We need a six-axis collaborative robot arm that machine builders can fit into their own cells, for palletizing and machine loading beside people. It should carry 12 kg, gripper included, with the load's centre up to 100 mm off the tool face, and reach 1300 mm from the base axis to the wrist centre. Repeatability should be 0.1 mm. With a light load, the two joints nearest the floor should reach 110°/s and the others 170°/s. The base has to swing at least ±150° and the tool ±300°. It works two shifts, indoors, in dust and coolant splash, so IP54. Two people have to lift it into place: 60 kg at most. We expect to make 300 a year.

It stands upright on a pedestal with a 260 mm square top, four M12 threads on a 172 mm square and two 8 mm locating pins, at (-100, 0) and (100, 20) from the centre. Our existing cabinet gives 1 kW at 48 V, a second 48 V line that is switched separately, 24 V for electronics and the data lines, all through one cable with a 12-pin M23 plug. Grippers bolt to an ISO 9409-1-50-4-M6 face and plug into two 8-pin M8 sockets and one 6-pin M8 bus socket. No cables may hang outside. The arm must stop on contact, as ISO 10218-1 and ISO/TS 15066 ask, hold its load when power fails, and let someone free a trapped person with the motors dead. Its state should be visible at the tool from every side. Customers repair it on site with hand tools.

We have milling, turning, grinding, sheet metal, welding, painting and electronics assembly, and suppliers for moulding, castings of all kinds, forging, extrusion, rubber and printed parts.

# The design

**What the load asks of each joint**

The worst pose is the arm stretched out level. I start with 600 mm from J2 to J3 and 585 mm from J3 to J5, with the J4 line 100 mm off J3. That makes √(585² + 100²) = 593 mm for the forearm, so the wrist centre is 1193 mm from J2. The tool face is 220 mm further and the load's centre 100 mm beyond that.

- J2: the load asks 12 × 9.81 × 1.51 = 178 N m. I estimate 26 kg of arm beyond J2, centred 0.68 m out: 173 N m. Together about 350 N m.
- J3: 108 N m from the load and about 50 from the arm, so 160 N m.
- J4 and J5: 12 × 9.81 × 0.32 = 38 N m, and about 42 with the wrist's own weight.

J1 turns about an upright axis and only accelerates the arm, but its bearing takes the whole tilting moment.

**Where the drives go**

Drives inside the long links would make those links thick: the J3 drive is 112 mm across, while I want the upper arm's shank 91 mm wide. So J1 sits in the base, J2 in the shoulder, J3 and J4 in the elbow, and J5 and J6 in the wrist. The upper arm and forearm carry only cables.

A forked upper arm would be stiffer, but its second cheek would stand where the forearm folds. I hang the upper arm on one side of the shoulder instead. The elbow steps back, so that the J4 line runs only 20 mm from the column's middle plane. J3's tail is 91 mm across and J4's board 69, so 100 mm between their axes leaves at least 20 mm for cables. The forearm is cranked and holds the wrist from one side, which lets J4, J5 and J6 meet in one point.

**Gears, motors and brakes**

A planetary gear with 3 arcminutes of play would let the tool move 1.4 mm at 1613 mm from the base axis, against a target of 0.1. I take strain wave gears, which have practically no play. A 20-bit code ring on each output resolves 0.01 mm at that radius.

| | J1, J2 | J3 | J4 to J6 |
|---|---|---|---|
| Gear size, ratio | 40, 120:1 | 32, 100:1 | 20, 100:1 |
| Gear's peak | 802 N m | 433 | 105 |
| Motor, lasting | 4.3 N m | 2.4 | 0.7 |
| Output at 74%, lasting | 382 N m | 178 | 52 |
| Output at the current limit | 573 N m | 364 | 101 |
| Brake at the output | 720 N m | 320 | 80 |

At J2 a size 32 gear would leave 433 - 350 = 83 N m for acceleration, too little. At J3 a size 20 can't even hold the load. Each spring brake sits on the motor shaft and holds its joint with the power off.

Each drive is one cartridge: frameless motor, gear, crossed roller output bearing, brake, two code rings and drive board. It is built and run in on the bench, then slid into a bored mouth. A dowel sets its angle, so a replacement goes in one way only. Aluminium sleeves, housings, end plates and carriers are turned; the hollow 42CrMo4 rotor shafts are ground at journals and press seats.

The flexspline's screws need help. Twelve M6 on a 50 mm circle, at 9 kN each, pass 12 × 9 × 25 × 0.15 = 405 N m through plain metal, less than the peak of 573. A diamond-coated shim with friction 0.5 raises that to 1350 N m.

**Links that don't twist**

With the wrist turned away from the upper arm, the weight beyond J3 and the load twist that arm by about 90 N m. Leaving out its ribs, an open channel with 6 mm walls has a torsion constant of roughly 15 000 mm⁴; closed by its cover it has about 2.7 million. So the cover is structural. It bears metal on metal, with the sealing cord in a groove. The twist shears each long seam by 90 000 / (2 × 85 × 79) × 600 = 4 kN, and its half of the cover's twenty M4 screws holds 10 × 4 kN × 0.15 = 6 kN by friction. Dowels take the excess in a brake stop. One hole and one slot beside it place the cover, and two wider slots guide the far end; four close holes 342 mm apart would not go over their dowels. The forearm is closed in the same way. Its eleven M3 screws hold 5.5 × 2.2 kN × 0.15 = 1.8 kN a seam, against 42 000 / (2 × 59 × 63) × 386 = 2.2 kN, so there the dowels bear 0.4 kN in normal use too.

Base, shoulder, upper arm, elbow, forearm, wrist and three of the covers are sand cast in A356, heat treated to T6, milled and painted. Milling the base from solid would start with a 27 kg block. Die casting needs steel cores that can be drawn, and the shoulder's hollow is wider than its openings. Sand cores allow that and suit 300 a year. They ask for draft, walls of about 4 to 7 mm and openings large enough for core prints. Those openings then serve for screws and plugs. Flat lids are milled and round caps turned, both in 6061.

**Cables and the tool end**

Three cables (power, supply, data) run from board to board through hollow shafts. In the wrist, three 4 mm cables make a bundle 9.4 mm across, inside a grommet bore of 10.5. At each joint they are gripped at the board and twist along their loose length through the tube; clips hold them in the two long links. J6 gets a spare turn of cable, which avoids a slip ring.

The tool flange is screwed to a crown on the collar below it. A clear acrylic ring lies round that crown with 0.05 mm free at each face, so it shows the arm's state all round and carries nothing. The three M8 sockets sit in two flats on the flange.

**Keeping splash out**

At each joint a thin lip seal runs on the ground steel rim of the output bearing. Covers sit on NBR sheet or cord. The links are 1 mm apart at the joints.

**Assembly and repair**

The shoulder goes on J1's output through its sloping top opening, before J2 is fitted. The upper arm is screwed to J2 from its open side. The elbow, with both its drives, hangs on the upper arm; the forearm is screwed to J4 through the crank's opening; the wrist follows, then the tool end. The harness is threaded and plugged before the covers close. Every joint comes apart with hex keys in the reverse order.

**Check against the brief**

- Payload, 12 kg at 100 mm: met on lasting torque in the wrist, 42 of 52 N m. Not shown at J2, 350 of 382, and J3, 160 of 178: the arm's share is my estimate, and has to be worked out from the model's masses before release.
- Reach: missed by 6 mm. 100 + 1193 gives 1294 mm with the side offset. The upper arm must be 7 mm longer, which adds under 3 N m at J2. Its casting and cover, with their ribs, bosses and screws, have to be laid out anew for that length.
- Repeatability: to be tested.
- Speed: met with a light load. 2600 / 120 × 6 = 130°/s at J1 and J2, against 110; the others are set to 200°/s, against 170, and their motors allow 204 or more.
- Travel: met, ±180° at the base and ±360° at the tool.
- Mass: met, 53 of 60 kg.
- Pedestal: met but for the pins. The foot is 220 × 227 mm, 231 over the supply socket. Both pin holes are round and 201 mm apart, which leaves no room for tolerance; one must become a slot along the line between them.
- Supply: met, if the controller limits speed. Lifting at full reach at 1.2 m/s takes about 380 of the 1000 W.
- Tool face, sockets and hidden cables: met, with four M6 on 50 mm, two 8-pin and one 6-pin M8, and all cables inside.
- Visible state: met by the ring's position; its brightness is to be tested.
- Holding without power: met, 720 N m against 350 at J2, 320 against 160 at J3 and 80 against 42 in the wrist.
- Freeing a person: to be tested with the supply on, missed in a power cut. A hold-to-run button powers one brake's release while the motor rail stays dead. Opening J2 alone would drop the arm on that person. So the lower three switches of the drive board's bridge short the motor's windings meanwhile; how fast the arm then sinks is to be tested. A label on the shoulder cap has helpers take its weight first, 350 / 1.19 = 294 N at the wrist. In a power cut the brake and the short need a battery behind the 24 V and the second 48 V line. Its size and its place in the existing cabinet have to be worked out, and the buyer has to agree to them.
- Contact stop and both standards: missed at full speed, and to be tested once slowed. Load is judged from motor current and from the difference between the two code rings. At 1.2 m/s the sum fails: ISO/TS 15066 allows 280 N on the chest, and half the arm plus the load, 25 kg, against 40 kg of body act as 15.4 kg, so 280 / √(15.4 × 25 000) = 0.45 m/s. At a low pallet it can strike a shin, where 260 N, 75 kg and 60 N/mm leave 260 / √(18.8 × 60 000) = 0.24 m/s. Near people the controller holds the arm to these speeds, which slows the cycle. A shin clamped against the pallet can't give way: 260 / √(25 × 60 000) = 0.21 m/s, and only 130 N may last. There the controller must be set slower still, and back off. It goes faster only while a safety-rated scanner or gate of the cell reports nobody within reach.
- IP54, and motor heat over two shifts: to be tested. The life of gears and bearings has to be worked out from the cell's cycle.
- Repair with hand tools: met for changing a whole drive, though J1's plugs can be reached only with the arm off its pedestal.

Some weak spots stay open. J2 has only 8% of its lasting torque left at full stretch, and the wrist's is used up with the load about 190 mm off the flange. Only the controller limits travel and keeps folded links apart. Folding links can crush a hand, so these limits are safety-rated and stop links that close on each other 100 mm apart, which costs some folded poses. The cables' life in twist is unproven, and must be tested over full travel before release. The castings' thick bosses behind thin walls can turn out porous, so the foundry gives them risers or chills of their own.

The battery, the longer upper arm and the slot in the foot are not in the model that follows. All three hold up the arm's release: the battery protects people, the upper arm's length fixes its casting pattern, and without the slot the foot may not go over its pins.

design.py (build123d, millimetres) builds the pieces and their assembly, and ends with product, the parts list, where each made piece names the folder of its shop programs. Its other words: bodies: what moves as one, the first standing still; joins: how the copies of a body hold; joints: a tree, each at 0 in the pose drawn; couples: gears, screws, belts and cables; cables: drawn only; order: each copy with the way it comes from, and how far; show: about six seconds of the product at work; stands: false if it is held, hung or bolted down; mounted: what a wall, door or bench holds; part_of: the larger machine; yearly: how many are made in a year; spec: the ratings, loads, sizes and flows of such a product; drives: what moves each axis; tools: tool points with their payload; unit: two parts of one bought reducer or screw. Part 1 of 3:

FILE: design.py
"""Six-axis collaborative robot arm: 12 kg at 1300 mm reach.

Six drive cartridges in three sizes sit in bored mouths of cast aluminium links.
Each link is drawn in its own frame: z along the link, y along the pitch axes, toward the upper arm's cover.
"""

import math
from collections import defaultdict
from dataclasses import dataclass
from functools import cache

from build123d import *


# ---------------------------------------------------------------- axes
J2_AHEAD, J2_HIGH = 100, 308
UPPER_ARM = 600  # J2 to J3
J4_OFF, J4_SIDE = 100, 20  # the J4 line, from J3 and from the column's plane
FOREARM = 585  # J3 to J5, along the J4 line
TOOL = 220  # J5 to the tool face
J1_ZERO = 180  # at zero the shoulder looks along -x
POSE = (-22.5, 25.3, -81, -32.5, -40.5, 18.5)
TRAVEL = (180, 150, 165, 190, 170, 360)
SPEED = (130, 130, 200, 200, 200, 200)
SEAM1, SEAM2, SEAM3, SEAM4, SEAM5, SEAM6 = 197, 132, 134, 127, 136, 161  # where each drive's casting ends
GAP = 1  # between two links
CLOCK = (90, 90, 120, 135, 225, 0)  # how each cartridge is turned in its casting, where a dowel holds it

# ---------------------------------------------------------------- screws and fits
# Screws are class 12.9 and are set with thread locker, which also seals them; on and in aluminium they are tightened as class 8.8 (M8: 17 kN, 245 MPa under the head).
PITCH = {2: 0.4, 3: 0.5, 4: 0.7, 5: 0.8, 6: 1, 8: 1.25, 12: 1.75}
CORE = {2: 1.6, 3: 2.5, 4: 3.3, 5: 4.2, 6: 5, 8: 6.8}
CLEAR = {2: 2.4, 3: 3.4, 4: 4.5, 5: 5.5, 6: 6.6, 8: 9, 12: 13.5}
HEAD = {2: 3.8, 3: 5.5, 4: 7, 5: 8.5, 6: 10, 8: 13, 12: 18}
SINK = {3: 6.5, 4: 8}  # counterbores
KEY = {2: 1.5, 3: 2.5, 4: 3, 5: 4, 6: 5, 8: 6, 12: 10}
BORE_CODE = {15: 2, 20: 4, 25: 5, 30: 6, 40: 8}  # of ball bearings
CSK_HEAD = 2.24  # times the thread, ISO 10642
SLIP, PILOT_PLAY, BOND, TIGHT, PRESS, RUBBER_TIGHT = 0.03, 0.1, 0.05, 0.01, 0.04, 0.3  # on a diameter
LEAD_IN, EDGE = 0.5, 0.2  # chamfers
GASKET, GASKET_GAP, GASKET_INSET = 0.6, 0.5, 0.5  # sheet, as squeezed, and behind the cover's edge
GROOVE_W, GROOVE_DEEP = 2, 1.15  # for the cord under the two long covers, which bear metal on metal
WASHER = {4: (9, 4.3, 0.8), 12: (24, 13, 2.5)}
COVER_THREAD, WRIST_THREAD, CAP_THREAD = 9, 5.5, {3: 6.5, 4: 8.2}  # depths
DRAFT = 1.2

# ---------------------------------------------------------------- base
FOOT_W, FOOT_T, FOOT_CORNER, FOOT_EDGE = 220, 9, 12, 1.5
FOOT_BLOCK, FOOT_BLOCK_H, FOOT_BLOCK_BLEND = 124, 20, 4  # the raised middle of the two sides
DATUM_W, DATUM_OUT, DATUM_H = 72, 7, 6  # the datum edge makes the foot 227 deep
FOOT_BOLTS = [(x, y) for x in (-86, 86) for y in (-86, 86)]
FOOT_SEAT_D, FOOT_SEAT_Z, FOOT_BOLT_L = 26, 7.5, 25
BENCH = FOOT_BOLT_L - FOOT_SEAT_Z - WASHER[12][2]  # the foot bolts reach this far into the pedestal, which is left out
FOOT_DOWELS, FOOT_DOWEL_D, FOOT_DOWEL_DEEP = [(-100, 0), (100, 20)], 8, 10  # one lies off the middle, so that the foot fits one way only
COLUMN_R, COLUMN_FOOT_R, COLUMN_WAIST_R, COLUMN_BLEND = 85, 90.5, 87, 12
BASE_WALL = 7
HATCH_D, HATCH_RIM, PLATE_D, PLATE_T, PLATE_DEEP, PLATE_PCD = 138, 16, 166, 3, 4.2, 152  # the plate lies 0.7 clear of the pedestal
INLET_Y, INLET_Z, INLET_D, INLET_SQUARE, INLET_PAD = 98, 38, 22, 25, 44

# ---------------------------------------------------------------- shoulder
BARREL_R, BARREL_BACK, SHOULDER_BLEND = 87, -100, 16
SHOULDER_WALL = 6
LID_Z, LID_SLOPE, LID_T, LID_FRONT, LID_CORNER, LID_EDGE = 367, 20, 7, 81, 14, 3
LID_HOLE_D, LID_HOLE_X, RIM = 126, -5, 12
LID_SEAT, LID_POCKET_D, LID_SKIN = 2.5, 124, 3
LID_SCREWS = [(-82, 0), *[(x, s * y) for x, y in ((-61, 51), (-7, 76), (71, 34)) for s in (-1, 1)]]
MARK_W, MARK_L, MARK_DEEP = 3, 9, 1  # zero marks
LABEL_W, LABEL_H, LABEL_T, LABEL_CORNER = 90, 50, 0.5, 4

# ---------------------------------------------------------------- upper arm
ARM_BIG_R, ARM_SMALL_R, ARM_W = 86, 63, 91
ARM_BIG_BLEND, ARM_SMALL_BLEND = 100, 60
ARM_BACK, ARM_RIM, ARM_FACE, ARM_EDGE, ARM_BACK_EDGE = 164, 222, 248, 10, 6
ARM_WALL, ARM_BOSS_D, RIB_T, RIB_H, RIB_BAY, RIB_SPAN = 6, 12, 6, 42, 57, 80
ARM_GROOVE = 2.7  # its middle, from the edge
ARM_SCREW_X, ARM_SCREW_FIRST, ARM_SCREW_STEP, ARM_SCREW_INSET = 35.5, 85, 114, 9.5
ARM_SCREW_SEAT = 240
COVER_WALL, COVER_BOSS_D = 4.5, 10
RING_BIG_D, RING_SMALL_D, RING_W, RING_H, RING_DEEP, DOME_H = 121, 85, 5.5, 4, 1.5, 4
ARM_CLIPS, ARM_CLIP_Y = (199, 427), 212

# ---------------------------------------------------------------- elbow
ELBOW_R, ELBOW_BACK, ELBOW_SPOT_D, ROLL_R = 64, -24.5, 142, 50.5
NECK_W, NECK_H, NECK_CORNER, NECK_BLEND = 88, 121, 30, 6.5
ROLL_BACK, ROLL_BACK_SLOPE = -60, 10
ELBOW_WALL = 5

# ---------------------------------------------------------------- forearm
BEAM_W, BEAM_T, BEAM_EDGE, BEAM_SLANT = 64, 68, 8, 5
BEAM_OUT, BEAM_COVER_T, BEAM_COVER_END = 186, 11, -386  # outer face on the J5 axis; its cover
CRANK_LOW, CRANK_SEAM, CRANK_LID_T, CRANK_SLOPE, CRANK_LID_END, CRANK_LID_EDGE = 157, 213.5, 11.5, 5, 68, 6
CRANK_IN_R, CRANK_OUT_R, CRANK_BLEND = 18, 55, 15
BOSS_R, BOSS_BLEND, BOSS_CLEAR = 48, 50, 1.5
CRANK_SCREW_R = 43
FOREARM_WALL, BEAM_RIM, BEAM_SLOT, BEAM_EYE_D, CRANK_HOLE_D = 5, 9, 36, 68, 72
BEAM_SCREWS = [(s * 23.5, -70 - 98 * k) for k in range(4) for s in (-1, 1)] + [(-35, 20), (35, 20), (0, 40.5)]
BEAM_DOWELS = [(s * 23.5, y) for y in (-119, -315) for s in (-1, 1)]
BEAM_GROOVE, BEAM_GROOVE_END, BEAM_GROOVE_CORNER = 3.5, 379, 8
BEAM_CLIPS, BEAM_CLIP_Z = (-290, -130), -32
BEAM_COVER_SEAT, BEAM_COVER_SKIN, CRANK_LID_SEAT, CRANK_LID_SKIN = 4.5, 4, 4.5, 3

# ---------------------------------------------------------------- wrist and tool end
WRIST_R, WRIST_NOSE_R, WRIST_TAPER_FROM, NECK5_R, WRIST_BLEND = 49.5, 47, 105, 48, 18
WRIST_WALL, WRIST_RIM, WRIST_HOLE = 4.5, 8, (35, 52)
CAP_ROWS = [(-2, 52, 73), (11, 48.5, 67), (22, 43.5, 59), (33, 36.5, 49), (43, 28, 37.5), (52, 17, 22), (56, 7.5, 10)]  # height, half width, half length
CAP_H, CAP_LEAN, CAP_WALL, CAP_SEAT, CAP_BOSS_D = 57, 6, 4, 5.5, 11
CAP_SCREWS = [(0, -59), *[(s * x, y) for x, y in ((30, -39), (39.5, 0), (33, 36)) for s in (-1, 1)]]
COLLAR_D, LIGHT_Z, LIGHT_T, LIGHT_D = 92, 180, 5, 99
FLANGE_D, FLANGE_Z, FLANGE_SCREW_R, FLANGE_SCREW_SEAT, FLANGE_THREAD = 91, 212, 38, 207, 5.5
FLANGE_LAND_D, FLANGE_LAND_H = 73, 0.5  # the low step round the pilot
CROWN_D, CROWN_TOP, CROWN_WINDOW, CROWN_DOWEL_R = 84, 186.5, 16, 36.5  # the collar's crown carries the flange, inside the light ring
LIGHT_PLAY, LIGHT_SLACK = 0.2, 0.05  # on the bore and on each face of the light ring, which bears no load
ISO_PILOT, ISO_PCD, ISO_RECESS, ISO_DEEP, ISO_PIN, ISO_THREAD, ISO_MOUTH = 63, 50, 31.5, 6, 6, 9, 7  # ISO 9409-1-50-4-M6
TOOL_ROOM_D, TOOL_ROOM_Z, TOOL_POST_R, TOOL_BOARD_D = 66, 205, 28.5, 65
PORT_ANGLE, PORT_FLAT, PORT_APART, PORT_Z, PORT_THREAD, PORT_WALL = 225, 40, 20, 198, 8, 11
BUS_ANGLE, BUS_FLAT, BUS_WELL_D, BUS_WELL = 157.5, 43.5, 13, 5

# ---------------------------------------------------------------- drives
BEARING_W, BEARING_SECTION, SEAL_W, SEAL_SECTION = 7, 6, 4, 3.5
END_SHIM = 0.6  # picked for 0.02 of end float: the rotor's two bearings then take the wave generator's thrust both ways
TAIL_BEARING_W, TAIL_RACE = 4, 1  # carries the cable tube's end, beside its code ring
JOINT_SEAL_W, JOINT_SEAL_SECTION = 3, 2
SPIGOT, HUB_OUT, WEB, AIR, PLATE, PLATE_LEDGE, PLATE_THREAD, SLEEVE_WALL = 2.5, 3, 12, 1.5, 10, 0.4, 7, 3
CARRIER_H, CARRIER_FLOOR, PAD_T, BOARD_T, FLAT = 12, 5, 0.5, 1.6, 1
SEAL_CORD, BEARING_CORD, RING_PLAY = 1.5, 1, 0.6
GLAND_H, GLAND_W = 0.8, 1.35  # of an O-ring's step, in cords
SEAL_GAP = 0.2  # a side, between the shaft's nose and the cable tube: keeps the grease from the encoders
SHIM_T = 0.2  # the friction shim under the flexspline's boss
KEEPER_ANGLE, DOWEL_D, DOWEL_L, DOWEL_IN = 15, 4, 10, 6
DOWEL_SEAT, DOWEL_OUT = DOWEL_D - 2 * TIGHT, DOWEL_L - DOWEL_IN + 1  # the hole that a dowel is pressed into; depth of the one that goes over it
DOWEL_SLOT, SLOT_DEEP, GUIDE_W = 5, 6, 4.3  # length of every dowel slot; depth of the one in a link's floor; width of a long cover's two far slots
RACE, AIR_GAP, MAGNET_OVER, MAGNET_T, BALLS = 1.9, 0.6, 2, 2.5, 23
READER_T, CODE_GAP, CODE_SEAT, CODE_HUB, PILOT_H = 2, 0.8, 1.5, 2.3, 1
DISC_Z, DISC_T, BOARD_HOLE = 1.6, 2.5, 3.2
RADIAL_ANGLES, RADIAL_SUNK, RADIAL_L = (60, 180, 300), 0.3, 8

# ---------------------------------------------------------------- harness, all
TRUNK, LEAD, BRAKE_LEAD, SIGNAL_LEAD = 5.5, 4, 2, 2.5  # power as far as J3; the other harness cables and the motor leads; brake; encoder and tool sockets
BEND = 3.05  # diameters
POWER_PLUG, SIGNAL_PLUG = (10, 17.5), (4.3, 7.5)  # heights of a socket and of the end of its plug
PLUGS = (POWER_PLUG, POWER_PLUG, SIGNAL_PLUG)  # of the power, supply and data cables
SIDE_SOCKET_H, SIDE_SOCKET_MOUTH = 4, 12.5  # of the one that lies on its side: its middle, and its mouth from its pads
PHASE_LAY, PHASE_RISE, TOOL_LAY, CROSSING = 180, (0, 0, 5), 90, 7  # how the leads lie beside and over each other
INLET_PINS, WRIST_BOW = ((0, -4), (3.5, 2), (-3.5, 2)), 16
# The free bows of the three cables: how far each runs straight from its two ends, and the corners between, in the link's frame
BOWS = {"base": ((10, 37), (3, 32, (-5, 36, 20)), (3, 36)),
        "shoulder": ((6, 10), (7, 38), (4, 25)),
        "elbow": ((36, 46), (45, 47), (19, 52)),
        "wrist": ((25, 25), (33, 28), (28, 15))}
TOOL_HEADER_H, TOOL_HEADER_R, TOOL_HEADER_APART, BUS_HEADER = 3, 8, 21.6, (-24, -8)  # along and across PORT_ANGLE
TOOL_LOOPS, BUS_LOOP, BUS_LOOP_Z, TOOL_INLETS = (-16, -9), ((-4, 9), (-24, 14)), 203.5, (3, -3.5)
CLIP_W, CLIP_T, CLIP_HOLE, CLIP_REACH, CLIP_TAIL = 10, 1.2, 4.4, 6, 5
INLET_FLANGE, INLET_FLANGE_T, INLET_BARREL, INLET_OUT, INLET_IN = 32, 3, 22, 16, 14
SOCKET_D, SOCKET_OUT, BUS_SOCKET_OUT, SOCKET_IN = 11, 12, 5, 9
ANCHOR_W, ANCHOR_RIM, STANDOFF_H = 9, 3, 6
STUD, TOOL_STUD = 6, 5  # of the board spacers; the tool board's end short of the output bearing under the collar's floor
GROMMET_LIP, GROMMET_T, GROMMET_WALL, RELIEF_L, BUSH_L = 1, 0.8, 1, 6, 10


@dataclass(frozen=True)
class Board:
    """A drive board, seen from behind the cartridge. Its sockets stand at (radius, bearing); the harness's are in the order power, supply, data."""

    name: str
    d: float
    bore: float
    pcd: float
    notch: float
    notch_w: float
    tube: tuple  # for the cables that go down the cable tube
    link: tuple  # for those that stay in the link
    motor: tuple
    brake: tuple
    encoder: tuple
    phases: tuple  # where the motor's leads end, along its socket
    power: float  # diameter of the power cable
    lay: float  # the three cables lie on this radius
    bearings: tuple  # and at these bearings, in the strain relief
    bundle: float
    anchor_t: float
    amps: float  # crest of the phase current that bridge and motor plug are held to

    holes = property(lambda b: ring(b.pcd / 2, 3, 30))
    anchor_top = property(lambda b: BOARD_T + STANDOFF_H + b.anchor_t)
    anchor_hole = property(lambda b: b.bore - 1)
    cables = property(lambda b: (b.power, LEAD, LEAD))
    lanes = property(lambda b: [polar(b.lay, bearing) for bearing in b.bearings])


BIG_BOARD = Board("Large", d=89, bore=20, pcd=80, notch=20, notch_w=11, tube=((36, 340), (39, 55), (39.5, 11)), link=((42, 295), (39.5, 229), (39.5, 253)),
                  motor=(33, 186), brake=(29.5, 55), encoder=(21.5, 47), phases=(-9, 0, 9), power=TRUNK, lay=3.3, bearings=(270, 150, 30), bundle=12, anchor_t=2.3, amps=45)
SMALL_BOARD = Board("Small", d=69, bore=14, pcd=52, notch=17.5, notch_w=7, tube=((27.5, 296), (29.5, 330), (30, 58)), link=((27.5, 244), (29.5, 7), (30, 212)),
                    motor=(27, 178), brake=(23, 55), encoder=(15, 32), phases=(0,), power=LEAD, lay=2.7, bearings=(250, 10, 130), bundle=9.5, anchor_t=1.5, amps=15)


@dataclass(frozen=True)
class Drive:
    """One size of cartridge. z runs toward the output, from the face that seats on the casting."""

    name: str
    # strain wave cup set
    size: int
    ratio: int
    gear_od: float
    gear_w: float
    gear_pcd: float
    gear_n: int
    cup: float
    spigot: float
    cord: float
    boss_d: float
    boss_t: float
    boss_bore: float
    boss_pcd: float
    boss_n: int
    boss_bolt: int
    bolt: int
    # crossed roller bearing and its seat
    ring_od: float
    ring_w: float
    ring_pcd: float
    ring_n: int
    ring_spigot: float
    roller_d: float
    flange: float
    shelf: float
    pilot: float
    pilot_l: float
    sink: float
    # output
    hub_d: float
    hub_web: float
    out_pcd: float
    out_n: int
    out_bolt: int
    floor: float
    window: float
    # motor
    stator: float
    stack: float
    coil: float
    gap_d: float
    rotor_bore: float
    rim: float
    slots: int
    lead_r: float
    # shaft, tube, brake, board
    journal: float
    nose: float
    clip: tuple
    tail_bearing: tuple
    tube_bore: float
    tube_flange: float
    brake_d: float
    brake_l: float
    board: Board
    # screw lengths: mounting, keeper, spline, flexspline, output, brake
    lengths: tuple
    # data sheets: N m at the output and the gear's repeated peak; the motor's N m, rpm, A and peak N m; the brake's N m
    rated: float
    gear_peak: float
    motor: tuple
    hold: float
    # grams: circular spline, flexspline, wave generator; stack, windings, magnets; output bearing; brake
    grams: tuple

    peak = property(lambda d: round(d.rated * d.board.amps / d.motor[2]))  # at the board's current limit
    teeth_d = property(lambda d: 2.54 * d.size)
    stacked = property(lambda d: d.ring_pcd == d.gear_pcd)  # one circle of screws runs through bearing, gear and sleeve
    ring_z = property(lambda d: d.flange + d.stacked * (d.gear_w + d.cup + SHIM_T))
    ring_top = property(lambda d: d.ring_z + d.ring_w)
    ring_seat = property(lambda d: d.ring_top - d.bolt - 0.5)
    seal_z = property(lambda d: d.ring_seat - 3)
    out = property(lambda d: d.ring_top + HUB_OUT)
    boss_front = property(lambda d: d.ring_z - SHIM_T)
    gear_front = property(lambda d: d.boss_front - d.cup)
    gear_rear = property(lambda d: d.gear_front - d.gear_w)
    web_front = property(lambda d: d.gear_rear - SPIGOT - 0.5)
    web_rear = property(lambda d: d.web_front - WEB)
    stack_front = property(lambda d: d.web_rear - AIR - d.coil)
    stack_rear = property(lambda d: d.stack_front - d.stack)
    plate_front = property(lambda d: d.stack_rear - d.coil - AIR)
    plate_rear = property(lambda d: d.plate_front - PLATE)
    brake_rear = property(lambda d: d.plate_rear - d.brake_l)
    carrier_rear = property(lambda d: d.brake_rear - CARRIER_H)
    board_z = property(lambda d: d.carrier_rear - PAD_T)
    board_top = property(lambda d: d.board_z - BOARD_T)
    tube_end = property(lambda d: d.carrier_rear + 0.5)
    tube = property(lambda d: d.tail_bearing[0] + 1)
    sleeve_d = property(lambda d: d.stator + 2 * SLEEVE_WALL)
    plate_d = property(lambda d: d.stator + 2 * PLATE_LEDGE)
    bearing_d = property(lambda d: d.journal + 2 * BEARING_SECTION)
    tail = property(lambda d: d.journal - 1)
    shaft_bore = property(lambda d: d.tube + 2)
    brake_pcd = property(lambda d: d.brake_d - 8)
    reader_d = property(lambda d: d.tail + 19)
    reader_pcd = property(lambda d: d.tail + 13)
    notch = property(lambda d: d.reader_d / 2 - 4)
    lead_way = property(lambda d: d.board.notch_w)
    cup_wall = property(lambda d: round(0.012 * d.teeth_d, 1))
    race_z = property(lambda d: d.ring_z + d.ring_w / 2 - 1)
    roller = property(lambda d: d.roller_d / math.sqrt(2))
    race_moment = property(lambda d: round(0.0333 * d.roller_d * d.hub_d ** 2, -1))  # static, N m
    seal_seat = property(lambda d: d.ring_od + 2 * JOINT_SEAL_SECTION)
    out_thread = property(lambda d: d.lengths[4] - d.floor + 2.5)
    disc_r = property(lambda d: d.lead_r - d.lead_way / 2 - 3)
    boss_rear = property(lambda d: d.boss_front - d.boss_t)
    tube_top = property(lambda d: d.ring_z + 3)
    nose_end = property(lambda d: d.gear_front + d.clip[1] + 2.5)
    tail_start = property(lambda d: d.plate_front - BEARING_W - 1.5)
    reader_z = property(lambda d: d.carrier_rear + CARRIER_FLOOR)
    code_z = property(lambda d: d.reader_z + READER_T + CODE_GAP)
    code_step = property(lambda d: d.brake_rear - CODE_SEAT - CODE_GAP)
    back_r = property(lambda d: (d.out_pcd + HEAD[d.out_bolt]) / 2 + 1)
    mount_thread = property(lambda d: d.lengths[0] - d.ring_seat + 1.5)
    gear_thread = property(lambda d: d.lengths[2] - d.shelf - d.gear_w + 1.5)
    mount_holes = property(lambda d: ring(d.ring_pcd / 2, d.ring_n))
    keeper_holes = property(lambda d: ring(d.ring_pcd / 2, 2, KEEPER_ANGLE))
    gear_holes = property(lambda d: [] if d.stacked else ring(d.gear_pcd / 2, d.gear_n))
    boss_holes = property(lambda d: ring(d.boss_pcd / 2, d.boss_n))
    out_holes = property(lambda d: ring(d.out_pcd / 2, d.out_n))
    dowel_angle = property(lambda d: 180 / d.out_n)
    dowel_hole = property(lambda d: ring(d.out_pcd / 2, 1, d.dowel_angle))
    brake_holes = property(lambda d: ring(d.brake_pcd / 2, 3))
    reader_holes = property(lambda d: ring(d.reader_pcd / 2, 2, 30))

    def seat_dowel(self, clock=0):
        return ring(self.ring_pcd / 2, 1, clock + 90 + 180 / self.ring_n)


LARGE = Drive("Large", size=40, ratio=120, gear_od=135, gear_w=17, gear_pcd=120, gear_n=12, cup=28.6, spigot=106, cord=1.5, boss_d=64, boss_t=8, boss_bore=32, boss_pcd=50, boss_n=12, boss_bolt=6, bolt=6,
              ring_od=158, ring_w=22, ring_pcd=147, ring_n=12, ring_spigot=131, roller_d=6, flange=10, shelf=8, pilot=136, pilot_l=20, sink=18,
              hub_d=118, hub_web=12, out_pcd=100, out_n=12, out_bolt=8, floor=12, window=76,
              stator=115, stack=25, coil=6.5, gap_d=87, rotor_bore=72, rim=2.8, slots=24, lead_r=49.5,
              journal=40, nose=38, clip=(36, 1.75), tail_bearing=(30, 37), tube_bore=25, tube_flange=9, brake_d=100, brake_l=22, board=BIG_BOARD,
              lengths=(35, 25, 35, 30, 25, 35), rated=382, gear_peak=802, motor=(4.3, 2600, 30, 12), hold=6, grams=(850, 340, 510, 549, 370, 367, 2700, 950))
MEDIUM = Drive("Medium", size=32, ratio=100, gear_od=110, gear_w=14, gear_pcd=100, gear_n=12, cup=23.8, spigot=86, cord=1.5, boss_d=52, boss_t=7, boss_bore=26, boss_pcd=40, boss_n=12, boss_bolt=5, bolt=5,
               ring_od=112, ring_w=18, ring_pcd=100, ring_n=12, ring_spigot=90, roller_d=5, flange=10, shelf=20, pilot=91, pilot_l=18, sink=34,
               hub_d=80, hub_web=11, out_pcd=66, out_n=12, out_bolt=6, floor=10, window=50,
               stator=85, stack=23, coil=5.5, gap_d=63, rotor_bore=51, rim=2.2, slots=18, lead_r=35,
               journal=30, nose=28, clip=(26.6, 1.5), tail_bearing=(20, 27), tube_bore=18, tube_flange=8, brake_d=88, brake_l=17, board=BIG_BOARD,
               lengths=(70, 60, 0, 25, 20, 30), rated=178, gear_peak=433, motor=(2.4, 3400, 22, 6.7), hold=3.2, grams=(445, 178, 267, 291, 170, 191, 1100, 580))
SMALL = Drive("Small", size=20, ratio=100, gear_od=70, gear_w=7.5, gear_pcd=62, gear_n=16, cup=21.3, spigot=54, cord=1, boss_d=32, boss_t=4.5, boss_bore=16, boss_pcd=24, boss_n=8, boss_bolt=4, bolt=3,
              ring_od=85, ring_w=13, ring_pcd=78, ring_n=8, ring_spigot=68, roller_d=5, flange=5, shelf=6.5, pilot=71, pilot_l=14, sink=7,
              hub_d=58, hub_web=5, out_pcd=48, out_n=8, out_bolt=4, floor=6, window=35,
              stator=60, stack=14, coil=4.5, gap_d=43, rotor_bore=33, rim=1.8, slots=18, lead_r=24.75,
              journal=25, nose=22, clip=(21, 1.2), tail_bearing=(15, 21), tube_bore=12.5, tube_flange=6, brake_d=60, brake_l=12, board=SMALL_BOARD,
              lengths=(20, 14, 20, 16, 12, 25), rated=52, gear_peak=105, motor=(0.7, 4000, 7.7, 2), hold=0.8, grams=(130, 56, 84, 95, 82, 69, 480, 180))
SIZES = (LARGE, MEDIUM, SMALL)


# ================================================================ helpers
def ring(r, n, start=0):
    """n points on a circle."""
    return [(r * math.cos(a), r * math.sin(a)) for a in (math.radians(start + 360 * k / n) for k in range(n))]


def polar(r, angle):
    return ring(r, 1, angle)[0]


def slope(degrees):
    return math.tan(math.radians(degrees))


def along_y(x=0, y=0, z=0, way=1):
    return Plane((x, y, z), (1, 0, 0), (0, way, 0))


def lathe(profile, plane=Plane.XY):
    """A body of revolution about the plane's normal, from corners (r, z) or (r, z, corner radius)."""
    with BuildPart() as body:
        with BuildSketch(Plane(plane.origin, plane.x_dir, -plane.y_dir)):
            add(outline(profile))
        revolve(axis=Axis(plane.origin, plane.z_dir))
    return body.part


def outline(corners):
    """A flat shape from corners (x, y) or (x, y, corner radius)."""
    area = sum(a[0] * b[1] - a[1] * b[0] for a, b in zip(corners, [*corners[1:], corners[0]]))
    with BuildSketch() as shape:
        Polygon(*[c[:2] for c in (corners if area > 0 else corners[::-1])], align=None)
        for x, y, radius in (c for c in corners if len(c) > 2):
            fillet(shape.vertices().sort_by_distance((x, y, 0))[0], radius)
    return shape.sketch


def tube(outer, inner, z0, z1, plane=Plane.XY):
    return lathe([(inner / 2, z0), (outer / 2, z0), (outer / 2, z1), (inner / 2, z1)], plane)


def bevelled(outer, inner, z0, z1):
    """Corners of a ring's section with its four edges broken."""
    r, bore = outer / 2, inner / 2
    return [(bore, z0 + EDGE), (bore + EDGE, z0), (r - EDGE, z0), (r, z0 + EDGE), (r, z1 - EDGE), (r - EDGE, z1), (bore + EDGE, z1), (bore, z1 - EDGE)]


def above(plane, reach=900):
    """All that lies on the plane's upper side."""
    return Solid.make_box(2 * reach, 2 * reach, reach, Plane(plane.from_local_coords((-reach, -reach, 0)), plane.x_dir, plane.z_dir))


def creases(part, test=lambda point: True):
    """The edges in which two faces meet at an angle."""
    sides = defaultdict(list)
    for face in part.faces():
        for edge in face.edges():
            sides[edge].append(face)
    return [e for e, f in sides.items() if len(f) == 2 and test(e @ 0.5) and f[0].normal_at(e @ 0.5).get_angle(f[1].normal_at(e @ 0.5)) > 4]


def drill_depth(m, thread):
    return thread + 1.5 * PITCH[m] + 0.3


def sink(tool, plane, points):
    """Cuts a tool's shape at each point of a plane, in the part being built."""
    with Locations(plane):
        with Locations(*points):
            add(tool, mode=Mode.SUBTRACT)


def drilled(plane, points, d, deep):
    sink(tube(d, 0, -deep, 0), plane, points)


def slotted(plane, points, width, deep, angle):
    """Slots for dowels: they leave room along the angle, and bear across it."""
    with BuildPart() as slot:
        with BuildSketch():
            SlotOverall(DOWEL_SLOT, width, rotation=angle)
        extrude(amount=-deep)
    sink(slot.part, plane, points)


def tapped(plane, points, m, thread):
    deep = drill_depth(m, thread)
    sink(lathe([(0, 0), (m / 2, 0), (m / 2, -thread), (CORE[m] / 2, -thread), (CORE[m] / 2, -deep), (0, -deep)]), plane, points)


def counterbored(plane, points, m, deep, high=30):
    """The plane is the seat of the heads."""
    sink(lathe([(0, high), (SINK[m] / 2, high), (SINK[m] / 2, 0), (CLEAR[m] / 2, 0), (CLEAR[m] / 2, -deep), (0, -deep)]), plane, points)


def countersunk(plane, points, m, deep):
    top, hole = CSK_HEAD * m / 2, CLEAR[m] / 2
    sink(lathe([(0, 1), (top + 1, 1), (hole, hole - top), (hole, -deep), (0, -deep)]), plane, points)


def level(z, up=1):
    return Plane((0, 0, z), (1, 0, 0), (0, 0, up))


# ================================================================ where the drives seat and the covers lie, in the frames of the links
SEAT1 = level(SEAM1 - LARGE.sink)
SEAT2, SEAT2_ARM = along_y(J2_AHEAD, SEAM2 - LARGE.sink, J2_HIGH), along_y(0, SEAM2 - LARGE.sink)
SEAT3, SEAT3_ARM = along_y(0, SEAM3 - MEDIUM.sink), along_y(0, SEAM3 - MEDIUM.sink, UPPER_ARM)
SEAT4, SEAT4_ARM = Plane((-J4_OFF, J4_SIDE, SEAM4 - SMALL.sink), (1, 0, 0), (0, 0, 1)), level(SEAM4 - SMALL.sink)
SEAT5, SEAT5_ARM = along_y(0, SMALL.sink - SEAM5, 0, -1), along_y(0, SMALL.sink - SEAM5, FOREARM, -1)
SEAT6 = level(SEAM6 - SMALL.sink)

HATCH = level(PLATE_DEEP, -1)
INLET = along_y(0, INLET_Y, INLET_Z)
LID = Plane(Pos(0, 0, LID_Z) * Rot(0, -LID_SLOPE, 0))
SHOULDER_BACK = along_y(J2_AHEAD, BARREL_BACK, J2_HIGH, -1)
ARM_TOP = along_y(0, ARM_RIM)  # its y runs from the elbow to the shoulder
ELBOW_REAR = along_y(0, ELBOW_BACK, 0, -1)
ROLL_REAR = Plane(Pos(-J4_OFF, J4_SIDE, ROLL_BACK) * Rot(0, ROLL_BACK_SLOPE, 0) * Rot(180, 0, 0))
CRANK_TOP = Plane(Pos(0, 0, CRANK_SEAM) * Rot(-CRANK_SLOPE, 0, 0))
BEAM = Plane(Pos(0, BEAM_COVER_T - BEAM_OUT, FOREARM) * Rot(90 + BEAM_SLANT, 0, 0))  # its y runs toward the wrist
CAP = Plane((0, 0, 0), (1, 0, 0), (0, 1, -1))
SHOULDER_MARK, WRIST_MARK = along_y(0, COLUMN_R, SEAM1 + GAP), Plane((0, -SEAM5, NECK5_R), (1, 0, 0), (0, 0, 1))
PORTS = [Plane(Rot(0, 0, PORT_ANGLE) * Pos(PORT_FLAT, s * PORT_APART / 2, PORT_Z) * Rot(0, 90, 0)) for s in (-1, 1)]
BUS_PORT = Plane(Rot(0, 0, BUS_ANGLE) * Pos(BUS_FLAT - BUS_WELL, 0, PORT_Z) * Rot(0, 90, 0))
COLLAR_TOP, FLAT_FROM = SEAT6.origin.Z + SMALL.out + SMALL.floor, LIGHT_Z + LIGHT_T + 3

PLATE_SCREWS = ring(PLATE_PCD / 2, 4, 45)
INLET_SCREWS = ring(INLET_SQUARE / math.sqrt(2), 4, 45)
ARM_SCREWS = [*[(s * ARM_SCREW_X, -ARM_SCREW_FIRST - k * ARM_SCREW_STEP) for k in range(5) for s in (-1, 1)],
              *ring(ARM_BIG_R - ARM_SCREW_INSET, 6, -90)[1:],
              *[(x, y - UPPER_ARM) for x, y in ring(ARM_SMALL_R - ARM_SCREW_INSET, 6, 90)[1:]]]
ARM_DOWELS = [(s * ARM_SCREW_X, -ARM_SCREW_FIRST - k * RIB_BAY) for k in (1, 7) for s in (-1, 1)]
CRANK_SCREWS = ring(CRANK_SCREW_R, 6, -90)[1:]
FLANGE_SCREWS = ring(FLANGE_SCREW_R, 8, PORT_ANGLE)[1:]
TOOL_POSTS = ring(TOOL_POST_R, 2, 112.5)
CROWN_DOWEL, WINDOW_ANGLES = ring(CROWN_DOWEL_R, 1, PORT_ANGLE), [PORT_ANGLE + 22.5 + 45 * k for k in range(4)]
ISO_HOLES, ISO_PIN_HOLE = ring(ISO_PCD / 2, 4), ring(ISO_PCD / 2, 1, PORT_ANGLE)
RINGS = ((RING_BIG_D, 0), (RING_SMALL_D, UPPER_ARM))
ARM_CLIP_HOLES = [(BIG_BOARD.bundle / 2 + CLIP_REACH, -z) for z in ARM_CLIPS]
BEAM_CLIP_HOLES = [(SMALL_BOARD.bundle / 2 + CLIP_REACH, y) for y in BEAM_CLIPS]


@dataclass(frozen=True)
class Cap:
    """A turned cap on the back of a barrel."""

    d: float
    hole: float
    n: int
    m: int
    t: float = 7.5
    skin: float = 3
    edge: float = 3

    screws = property(lambda c: ring(c.d / 2 - 2 * c.m - 1, c.n, 180 / c.n))
    seat = property(lambda c: c.t - c.m - 0.5)


SHOULDER_CAP, ELBOW_CAP, ROLL_CAP = Cap(170, 138, 6, 4), Cap(127, 100, 4, 3, edge=4.5), Cap(101, 75, 4, 3)


# ================================================================ the two mouths of a joint
def housing_bore(d):
    """The turned-out form of the mouth that takes a cartridge."""
    r, p = d.ring_od / 2 + 0.5, d.pilot / 2
    return [(0, d.sink + 1), (r, d.sink + 1), (r, 0), (p + LEAD_IN, 0), (p, -LEAD_IN), (p, -d.pilot_l - 3), (0, -d.pilot_l - 3)]


def housing_mouth(d, seat, clock):
    add(lathe(housing_bore(d), seat), mode=Mode.SUBTRACT)
    tapped(seat, d.mount_holes, d.bolt, d.mount_thread)
    drilled(seat, d.seat_dowel(clock), DOWEL_SEAT, DOWEL_IN)


def link_bore(d):
    """Seat of the joint seal, skirt over the bearing, pilot on its inner ring, and the window for the cables."""
    r, p, mouth, step = (d.ring_od + RING_PLAY) / 2, d.hub_d / 2, d.sink + GAP, d.ring_top + 0.5
    seat, stop = d.seal_seat / 2, d.seal_z + JOINT_SEAL_W / 2
    return [(seat + LEAD_IN, mouth), (seat, mouth + LEAD_IN), (seat, stop), (r, stop), (r, step), (p + LEAD_IN, step), (p, step + LEAD_IN), (p, d.out), (d.window / 2, d.out)]


def output_slot(d, seat):
    """The pilot centres the link; the dowel only clocks it, in a slot that points at the axis."""
    slotted(seat.offset(d.out + SLOT_DEEP), d.dowel_hole, DOWEL_D, SLOT_DEEP, d.dowel_angle)


def cover_dowels(plane, points):
    """The plane is a long cover's seam. A hole and, beside it, a slot across the link place the cover and take the shear along its seams;
    the far pair only guides it, in wider slots along the link."""
    floor = plane.offset(DOWEL_OUT)
    drilled(floor, points[:1], DOWEL_D, DOWEL_OUT)
    slotted(floor, points[1:2], DOWEL_D, DOWEL_OUT, 0)
    slotted(floor, points[2:], GUIDE_W, DOWEL_OUT, 90)


def link_mouth(d, seat, back=3):
    """back: how far the face under the screw heads is cut free."""
    top = d.out + d.floor
    form = link_bore(d)
    add(lathe([(0, d.sink), (form[0][0], d.sink), *form, (d.window / 2, top), (d.back_r, top), (d.back_r, top + back), (0, top + back)], seat), mode=Mode.SUBTRACT)
    drilled(seat.offset(top), d.out_holes, CLEAR[d.out_bolt], d.floor)
    output_slot(d, seat)


def housing_throat(d, r):
    """Corners of a cored room of radius r, from behind the seat's ring to its cored bore."""
    bore = d.pilot / 2 - 2
    return [(r, -d.pilot_l - 0.6 * (r - bore), 4), (bore, -d.pilot_l), (bore, 0)]


# ================================================================ base
def base_skin(stock=0):
    top = SEAM1 + stock
    with BuildPart() as skin:
        with BuildSketch(level(-stock)):
            RectangleRounded(FOOT_W, FOOT_W, FOOT_CORNER)
        extrude(amount=FOOT_T + stock, taper=DRAFT)
        fillet(skin.faces().sort_by(Axis.Z)[-1].edges(), FOOT_EDGE)
        with BuildSketch(level(-stock)):
            RectangleRounded(FOOT_W - 0.4, FOOT_BLOCK, 4)
        extrude(amount=FOOT_BLOCK_H + stock, taper=DRAFT)
        fillet(skin.faces().sort_by(Axis.Z)[-1].edges(), 2)
        with BuildSketch(level(-stock)):
            with Locations((0, -FOOT_W / 2)):
                RectangleRounded(DATUM_W, 2 * DATUM_OUT, 2)
        extrude(amount=DATUM_H + stock, taper=DRAFT)
        with BuildSketch(Plane.XZ) as column:
            with BuildLine():
                Polyline((COLUMN_R - 0.3, top), (0, top), (0, 1), (COLUMN_FOOT_R + COLUMN_BLEND + 4, 1), (COLUMN_FOOT_R + COLUMN_BLEND + 4, FOOT_T - 0.8), (COLUMN_FOOT_R, FOOT_T))
                ThreePointArc((COLUMN_FOOT_R, FOOT_T), (COLUMN_WAIST_R, SEAM1 / 2), (COLUMN_R - 0.3, top))
            make_face()
            fillet(column.vertices().sort_by_distance((COLUMN_FOOT_R, FOOT_T, 0))[0], COLUMN_BLEND)
        revolve(axis=Axis.Z)
        fillet(creases(skin.part, lambda p: FOOT_T + 0.01 < p.Z < SEAM1 and math.hypot(p.X, p.Y) < COLUMN_FOOT_R + COLUMN_BLEND + 1.5), FOOT_BLOCK_BLEND)
        with BuildSketch(level(1)):  # pad of the supply socket
            with Locations((0, INLET_Y - 6.5)):
                RectangleRounded(INLET_PAD + 2, 20, 4)
        extrude(amount=INLET_Z + INLET_PAD / 2 - 3, taper=DRAFT)
    return skin.part


def base_room():
    r, seat = COLUMN_R - BASE_WALL, SEAT1.origin.Z
    throat = [(c[0], c[1] + seat, *c[2:]) for c in housing_throat(LARGE, r + 0.5)]
    return lathe([(0, 0), (HATCH_D / 2, 0), (HATCH_D / 2, HATCH_RIM), (COLUMN_FOOT_R - BASE_WALL - 1, HATCH_RIM, 5), (COLUMN_WAIST_R - BASE_WALL, SEAM1 / 2), *throat, (0, seat)])


def make_base():
    with BuildPart() as base:
        add(base_skin())
        add(base_room(), mode=Mode.SUBTRACT)
        housing_mouth(LARGE, SEAT1, CLOCK[0])
        add(tube(PLATE_D, 0, 0, PLATE_DEEP), mode=Mode.SUBTRACT)
        tapped(HATCH, PLATE_SCREWS, 4, CAP_THREAD[4])
        sink(lathe([(0, 20), (FOOT_SEAT_D / 2, 20), (FOOT_SEAT_D / 2, 0), (CLEAR[12] / 2, 0), (CLEAR[12] / 2, -FOOT_T), (0, -FOOT_T)]), level(FOOT_SEAT_Z), FOOT_BOLTS)
        drilled(level(0, -1), FOOT_DOWELS, FOOT_DOWEL_D, FOOT_DOWEL_DEEP)
        with BuildSketch(INLET):
            Rectangle(INLET_PAD + 6, INLET_PAD - 2)
        extrude(amount=5, mode=Mode.SUBTRACT)
        drilled(INLET, [(0, 0)], INLET_D, INLET_Y - COLUMN_R + BASE_WALL)
        tapped(INLET, INLET_SCREWS, 3, PLATE_THREAD)
    return base.part


def make_base_plate():
    with BuildPart() as plate:
        add(tube(PLATE_D - 1, 0, 0, PLATE_T))
        countersunk(level(PLATE_T), PLATE_SCREWS, 4, PLATE_T)
    return plate.part


# ================================================================ shoulder
def shoulder_skin(stock=0):
    with BuildPart() as skin:
        add(tube(2 * COLUMN_R, 0, SEAM1 - 20, LID_Z + 70, Plane((0, 0, 0), (0, -1, 0), (0, 0, 1))))
        add(lathe([(0, -SEAM2), (BARREL_R + SEAM2 * slope(1), -SEAM2), (BARREL_R - (SEAM2 + 9) * slope(1), SEAM2 + 9), (0, SEAM2 + 9)], along_y(J2_AHEAD, 0, J2_HIGH)))
        fillet(creases(skin.part, lambda p: 0 < p.X < J2_AHEAD and abs(math.hypot(p.X, p.Y) - COLUMN_R) < 0.01 and SEAM1 < p.Z < LID_Z + 60), SHOULDER_BLEND)
        for face in (along_y(way=-1), LID.offset(stock), level(J2_HIGH + BARREL_R + 1)):
            add(above(face), mode=Mode.SUBTRACT)
        mirror(about=Plane.XZ)
        for face in (along_y(0, SEAM2), SHOULDER_BACK, level(SEAM1 + GAP, -1)):
            add(above(face.offset(stock)), mode=Mode.SUBTRACT)
    return skin.part


def shoulder_room():
    floor, r = SEAT1.origin.Z + LARGE.out + LARGE.floor + 1.5, COLUMN_R - SHOULDER_WALL
    back = BARREL_BACK - SEAT2.origin.Y
    with BuildPart() as room:
        add(lathe([(0, floor), (r, floor, 6), (r, LID_Z + 50), (0, LID_Z + 50)]))
        add(above(LID.offset(-RIM)), mode=Mode.SUBTRACT)
        add(lathe([(0, back), (SHOULDER_CAP.hole / 2, back), (SHOULDER_CAP.hole / 2, back + RIM), (r, back + RIM, 4), (r + 1.5, -SEAT2.origin.Y), *housing_throat(LARGE, r + 0.3), (0, 0)], SEAT2))
        add(tube(LID_HOLE_D, 0, J2_HIGH, LID_Z + 32, Plane((LID_HOLE_X, 0, 0))))
    return room.part


def make_shoulder():
    with BuildPart() as shoulder:
        add(shoulder_skin())
        add(shoulder_room(), mode=Mode.SUBTRACT)
        link_mouth(LARGE, SEAT1)
        housing_mouth(LARGE, SEAT2, CLOCK[1])
        tapped(LID, LID_SCREWS, 4, CAP_THREAD[4])
        tapped(SHOULDER_BACK, SHOULDER_CAP.screws, SHOULDER_CAP.m, CAP_THREAD[4])
        with BuildSketch(SHOULDER_MARK.offset(-MARK_DEEP)):
            SlotOverall(2 * MARK_L, MARK_W, rotation=90)
        extrude(amount=3 * MARK_DEEP, mode=Mode.SUBTRACT)
    return shoulder.part


def lid_outline(inset=0):
    """The column's slanted section, a circle drawn out along the slope and cut off at the barrel."""
    long = COLUMN_R / math.cos(math.radians(LID_SLOPE))
    with BuildSketch() as shape:
        SlotOverall(2 * (long - inset), 2 * (COLUMN_R - inset) - 1)
        with Locations((LID_FRONT + 20 - inset, 0)):
            Rectangle(40, 2 * COLUMN_R, mode=Mode.SUBTRACT)
        fillet(shape.vertices().group_by(Axis.X)[-1], LID_CORNER)
    return shape.sketch


def make_shoulder_lid():
    with BuildPart() as lid:
        extrude(lid_outline(), LID_T)
        fillet(lid.faces().sort_by(Axis.Z)[-1].edges(), LID_EDGE)
        add(tube(LID_POCKET_D, 0, 0, LID_T - LID_SKIN, Plane((LID_HOLE_X, 0, 0))), mode=Mode.SUBTRACT)
        counterbored(level(LID_SEAT), LID_SCREWS, 4, LID_T)
    return lid.part


def cap_profile(c):
    r, room = c.d / 2, c.hole / 2 - 1
    return [(0, c.t - c.skin), (room, c.t - c.skin), (room, 0), (r, 0), (r, c.t, c.edge), (0, c.t)]


def make_cap(c):
    with BuildPart() as cap:
        add(lathe(cap_profile(c)))
        counterbored(level(c.seat), c.screws, c.m, c.t)
    return cap.part


def make_release_label():
    """Printed: "Before a brake is released, hold up the arm at the wrist: 30 kg"."""
    with BuildPart() as label:
        with BuildSketch():
            RectangleRounded(LABEL_W, LABEL_H, LABEL_CORNER)
        extrude(amount=LABEL_T)
    return label.part


# ================================================================ upper arm
def arm_outline(inset=0):
    """Two round ends and the shank between them, on the plane of the rim."""
    with BuildSketch() as shape:
        Circle(ARM_BIG_R - inset)
        with Locations((0, -UPPER_ARM)):
            Circle(ARM_SMALL_R - inset)
        with Locations((0, -UPPER_ARM / 2)):
            Rectangle(ARM_W - 2 * inset, UPPER_ARM)
        corners = shape.vertices().filter_by(lambda v: abs(abs(v.X) - ARM_W / 2 + inset) < 0.01).sort_by(Axis.Y)
        fillet(corners[:2], ARM_SMALL_BLEND + inset)
        fillet(shape.vertices().filter_by(lambda v: abs(abs(v.X) - ARM_W / 2 + inset) < 0.01).sort_by(Axis.Y)[-2:], ARM_BIG_BLEND + inset)
    return shape.sketch


def arm_prism(inset, y0, y1, lean, edge):
    """The outline, inset at y0, drawn with draft to y1, where its edge is rounded."""
    with BuildPart() as prism:
        with BuildSketch(along_y(0, y0)):
            add(arm_outline(inset))
        extrude(amount=y1 - y0, taper=lean)
        fillet(prism.faces().sort_by(Axis.Y)[-1 if y1 > y0 else 0].edges(), edge)
    return prism.part


def post(plane, point, d, z0, z1, lean=2):
    """A drafted boss, d across at z1, that widens toward z0."""
    return lathe([(0, z0), (d / 2 + abs(z1 - z0) * slope(lean), z0), (d / 2, z1), (0, z1)], Plane(plane.from_local_coords(point), plane.x_dir, plane.z_dir))


def wall_boss(plane, point, centre, d, z0, z1, lean=1):
    """A drafted boss, d across at z1, that runs away from a centre into the wall."""
    with BuildPart() as boss:
        with BuildSketch(plane.offset(z1)):
            with Locations(point):
                SlotCenterPoint((1.2 * d, 0), (0, 0), d, rotation=math.degrees(math.atan2(point[1] - centre[1], point[0] - centre[0])))
        extrude(amount=z0 - z1, taper=-lean)
    return boss.part


def arm_bosses(d, z0, z1, stock):
    points = ARM_SCREWS + ARM_DOWELS
    centres = [(0, y if abs(x) == ARM_SCREW_X else round(y / UPPER_ARM) * UPPER_ARM) for x, y in points]
    return [wall_boss(along_y(), point, centre, d - 2 * stock * slope(1), z0, z1) for point, centre in zip(points, centres)]

def upper_arm_skin(stock=0):
    rim, lean = ARM_RIM + stock, slope(DRAFT)
    with BuildPart() as skin:
        add(arm_prism(-stock * lean, rim, ARM_BACK, DRAFT, ARM_BACK_EDGE))
        for r, z, end in ((ARM_BIG_R, 0, SEAM2 + GAP - stock), (ARM_SMALL_R, UPPER_ARM, SEAM3 + GAP - stock)):
            add(lathe([(0, rim), (r + stock * lean, rim), (r - (ARM_RIM - end) * lean, end), (0, end)], Plane((0, 0, z), (0, 0, UPPER_ARM / 2 - z), (0, 1, 0))))
    return skin.part


def upper_arm_room(stock=0):
    """The hollow, less the bosses and ribs that stand in it."""
    rim, web = ARM_RIM + stock, ARM_BACK + ARM_WALL
    with BuildPart() as room:
        add(arm_prism(ARM_WALL - 0.5 - stock * slope(2), rim, web, 2, 4))
        floor = SEAT2_ARM.origin.Y + LARGE.out + LARGE.floor + 1.5
        add(lathe([(0, floor), (LARGE.back_r + 10, floor, 3), (LARGE.back_r + 14, web + 1), (0, web + 1)], along_y()))
        add(post(along_y(), (0, -UPPER_ARM), 2 * ARM_SMALL_R - 9, web - 2, SEAT3_ARM.origin.Y + MEDIUM.out + MEDIUM.floor + 1.5), mode=Mode.SUBTRACT)
        add(arm_bosses(ARM_BOSS_D, web - 2, rim, stock), mode=Mode.SUBTRACT)
        for side in (0, 1):  # deep zigzag ribs from wall to wall take the twist
            with BuildSketch(along_y(0, web - 1)):
                with Locations(*[(0, -ARM_SCREW_FIRST - (k + 0.5) * RIB_BAY) for k in range(side, 8, 2)]):
                    Rectangle(math.hypot(RIB_SPAN, RIB_BAY) + 6, RIB_T + 1, rotation=(-1) ** side * math.degrees(math.atan2(RIB_BAY, RIB_SPAN)))
            extrude(amount=RIB_H + 1, taper=1.5, mode=Mode.SUBTRACT)
        add([post(along_y(), point, ARM_BOSS_D + 2, web - 2, ARM_CLIP_Y + stock) for point in ARM_CLIP_HOLES], mode=Mode.SUBTRACT)
    return room.part


def make_upper_arm():
    with BuildPart() as arm:
        add(upper_arm_skin())
        add(upper_arm_room(), mode=Mode.SUBTRACT)
        link_mouth(LARGE, SEAT2_ARM)
        link_mouth(MEDIUM, SEAT3_ARM)
        tapped(ARM_TOP, ARM_SCREWS, 4, COVER_THREAD)
        drilled(ARM_TOP, ARM_DOWELS, DOWEL_D, DOWEL_IN)
        with BuildSketch(ARM_TOP):
            add(arm_outline(ARM_GROOVE - GROOVE_W / 2))
            add(arm_outline(ARM_GROOVE + GROOVE_W / 2), mode=Mode.SUBTRACT)
        extrude(amount=-GROOVE_DEEP, mode=Mode.SUBTRACT)
        tapped(along_y(0, ARM_CLIP_Y), ARM_CLIP_HOLES, 4, COVER_THREAD)
    return arm.part


def dome(r, plane, sunk):
    """A shallow crown on a plane, with a root that reaches under it."""
    with BuildPart() as crown:
        with BuildSketch(Plane(plane.origin, plane.x_dir, -plane.y_dir)):
            with BuildLine():
                Polyline((r, 0), (r, -sunk), (0, -sunk), (0, DOME_H))
                TangentArc((0, DOME_H), (r, 0), tangent=(1, 0))
            make_face()
        revolve(axis=Axis(plane.origin, plane.z_dir))
    return crown.part


def arm_cover_skin(stock=0):
    with BuildPart() as skin:
        add(arm_prism(-stock * slope(DRAFT), ARM_RIM - stock, ARM_FACE, DRAFT, ARM_EDGE))
        for d, z in RINGS:
            add(dome(d / 2 - RING_W, along_y(0, ARM_FACE, z), 1))
    return skin.part


def arm_cover_room(stock=0):
    rim, under = ARM_RIM - stock, ARM_FACE - COVER_WALL
    with BuildPart() as room:
        add(arm_prism(COVER_WALL - stock * slope(2), rim, under, 2, ARM_EDGE - COVER_WALL))
        for d, z in RINGS:
            add(dome(d / 2 - RING_W - 3, along_y(0, under, z), 1))
        add(arm_bosses(COVER_BOSS_D, under + 1, rim, stock), mode=Mode.SUBTRACT)
    return room.part


def make_arm_cover():
    with BuildPart() as cover:
        add(arm_cover_skin())
        add(arm_cover_room(), mode=Mode.SUBTRACT)
        for d, z in RINGS:
            add(tube(d, d - 2 * RING_W, -RING_DEEP, 2, along_y(0, ARM_FACE, z)), mode=Mode.SUBTRACT)
        counterbored(along_y(0, ARM_SCREW_SEAT), ARM_SCREWS, 4, ARM_FACE - ARM_RIM)
        cover_dowels(ARM_TOP, ARM_DOWELS)
    return cover.part


def trim_ring_profile(d):
    inner, outer = d / 2 - RING_W + 0.1, d / 2 - 0.1
    return [(inner, 0), (outer, 0), (outer, RING_H, 2), (inner, RING_H, 2)]


def make_trim_ring(d):
    return lathe(trim_ring_profile(d))


# ================================================================ elbow
def elbow_skin(stock=0):
    with BuildPart() as skin:
        add(lathe([(0, -SEAM3), (ELBOW_R + SEAM3 * slope(1), -SEAM3), (ELBOW_R - SEAM3 * slope(1), SEAM3), (0, SEAM3)], along_y(0, J4_SIDE)))
        add(tube(2 * ROLL_R, 0, ROLL_BACK - 40, SEAM4 + 9, Plane((-J4_OFF, J4_SIDE, 0), (-1, 0, 0), (0, 0, 1))))
        with BuildSketch(Plane.YZ.offset(-J4_OFF)):
            with Locations((J4_SIDE, 0)):
                RectangleRounded(NECK_W, NECK_H, NECK_CORNER)
        extrude(amount=J4_OFF)
        fillet(creases(skin.part, lambda p: -J4_OFF < p.X < 0 and abs(p.Y - J4_SIDE) < NECK_W / 2 + 0.1 and abs(p.Z) < NECK_H / 2 + 0.1), NECK_BLEND)
        add(above(along_y(0, J4_SIDE, 0, -1)), mode=Mode.SUBTRACT)
        mirror(about=along_y(0, J4_SIDE))
        add(tube(ELBOW_SPOT_D, 0, stock, SEAM3, ELBOW_REAR), mode=Mode.SUBTRACT)
        for face in (along_y(0, SEAM3), level(SEAM4), ROLL_REAR):
            add(above(face.offset(stock)), mode=Mode.SUBTRACT)
    return skin.part


def elbow_room():
    back, r = ELBOW_BACK - SEAT3.origin.Y, ELBOW_R - ELBOW_WALL - 1.5
    low = ROLL_BACK - SEAT4.origin.Z - 15
    with BuildPart() as room:
        add(lathe([(0, low), (ROLL_R - ELBOW_WALL, low), *housing_throat(SMALL, ROLL_R - ELBOW_WALL), (0, 0)], SEAT4))
        with BuildSketch(Plane.YZ.offset(-J4_OFF)):
            with Locations((J4_SIDE, 0)):
                RectangleRounded(NECK_W - 2 * ELBOW_WALL - 2, NECK_H - 2 * ELBOW_WALL - 1, NECK_CORNER - ELBOW_WALL)
        extrude(amount=J4_OFF)
        add(above(ROLL_REAR.offset(-RIM + 2)), mode=Mode.SUBTRACT)
        add(tube(ROLL_CAP.hole, 0, -RIM - 2, 0, ROLL_REAR))
        add(lathe([(0, back), (ELBOW_CAP.hole / 2, back), (ELBOW_CAP.hole / 2, back + RIM - 1), (r, back + RIM - 1, 3), *housing_throat(MEDIUM, r), (0, 0)], SEAT3))
    return room.part


def make_elbow():
    with BuildPart() as elbow:
        add(elbow_skin())
        add(elbow_room(), mode=Mode.SUBTRACT)
        housing_mouth(MEDIUM, SEAT3, CLOCK[2])
        housing_mouth(SMALL, SEAT4, CLOCK[3])
        tapped(ELBOW_REAR, ELBOW_CAP.screws, 3, CAP_THREAD[3])
        tapped(ROLL_REAR, ROLL_CAP.screws, 3, CAP_THREAD[3])
    return elbow.part


# ================================================================ forearm
def keyhole(r, width, length, blend):
    """A circle with a tail toward -y."""
    with BuildSketch() as shape:
        Circle(r)
        with Locations((0, -length / 2)):
            Rectangle(width, length)
        fillet(shape.vertices().filter_by(lambda v: abs(abs(v.X) - width / 2) < 0.01 and v.Y > 0.01 - length), blend)
    return shape.sketch


def crank_profile(low, high, outer, inner, r_out, r_in):
    """Crank and beam from the side: two lines at heights on the J4 axis, two lines at distances on the J5 axis."""
    k, s, end = slope(CRANK_SLOPE), slope(BEAM_SLANT), FOREARM + BOSS_R + 9

    def corner(z0, out):
        y = (out - s * (FOREARM - z0)) / (1 - s * k)
        return -y, z0 + k * y

    return [(0, low), (*corner(low, outer), r_out), (-outer - s * (end - FOREARM), end), (-inner - s * (end - FOREARM), end), (*corner(high, inner), r_in), (0, high)]


@cache
def forearm_body():
    """Crank, beam and wrist boss, blended into the root barrel."""
    face = along_y(0, -SEAM5 - GAP, FOREARM, -1)
    with BuildPart() as body:
        with BuildSketch(face):
            add(keyhole(BOSS_R, BEAM_W, FOREARM - SEAM4, BOSS_BLEND))
        extrude(amount=BEAM_T)
        with BuildSketch(face):
            with Locations((0, (SEAM4 - FOREARM) / 2)):
                Rectangle(BEAM_W, FOREARM - SEAM4)
        extrude(amount=-SEAM5 - GAP)
        with BuildSketch(Plane.YZ):
            add(outline(crank_profile(CRANK_LOW, CRANK_SEAM + GASKET_GAP + CRANK_LID_T, BEAM_OUT, BEAM_OUT - BEAM_T, CRANK_OUT_R, CRANK_IN_R)))
        extrude(amount=BOSS_R + 5, both=True, taper=1, mode=Mode.INTERSECT)
        fillet(creases(body.part, lambda p: p.Y < -1 and abs(p.Y + SEAM5 + GAP) > 0.01 and (p.Z < FOREARM - 1 or p.Y < -BEAM_OUT + 9)), BEAM_EDGE)
        add(tube(2 * ROLL_R, 0, SEAM4 - 9, CRANK_SEAM + 60, Plane((0, 0, 0), (0, 1, 0), (0, 0, 1))))
        fillet(creases(body.part, lambda p: SEAM4 < p.Z < CRANK_SEAM + 50 and abs(math.hypot(p.X, p.Y) - ROLL_R) < 0.01), CRANK_BLEND)
    return body.part


def forearm_skin(stock=0):
    with BuildPart() as skin:
        add(forearm_body())
        add(above(level(SEAM4 + GAP - stock, -1)), mode=Mode.SUBTRACT)
        for plane, end, length, high in ((CRANK_TOP, -CRANK_LID_END, 4 * ROLL_R, 80), (BEAM, BEAM_COVER_END, FOREARM, 30)):  # rebates of lid and cover
            with BuildSketch(Plane(plane.origin, plane.y_dir, plane.x_dir)):
                with Locations((end - 0.5 + stock, stock)):
                    Rectangle(length, high, align=Align.MIN)
            extrude(amount=ROLL_R + 5, both=True, taper=-DRAFT if stock else 0, mode=Mode.SUBTRACT)
    return skin.part


def beam_opening():
    with BuildSketch() as shape:
        add(keyhole(BEAM_EYE_D / 2, BEAM_SLOT, -BEAM_COVER_END - 14, 20))
        fillet(shape.vertices().group_by(Axis.Y)[0], BEAM_SLOT / 2 - 2)
    return shape.sketch


def beam_groove(side=0):
    """The line of the cover's cord, or one that far inside it."""
    inset = BEAM_GROOVE + side
    with BuildSketch() as shape:
        add(keyhole(BOSS_R - inset, BEAM_W - 2 * inset, BEAM_GROOVE_END - side, BOSS_BLEND + inset))
        fillet(shape.vertices().group_by(Axis.Y)[0], BEAM_GROOVE_CORNER - side)
    return shape.sketch
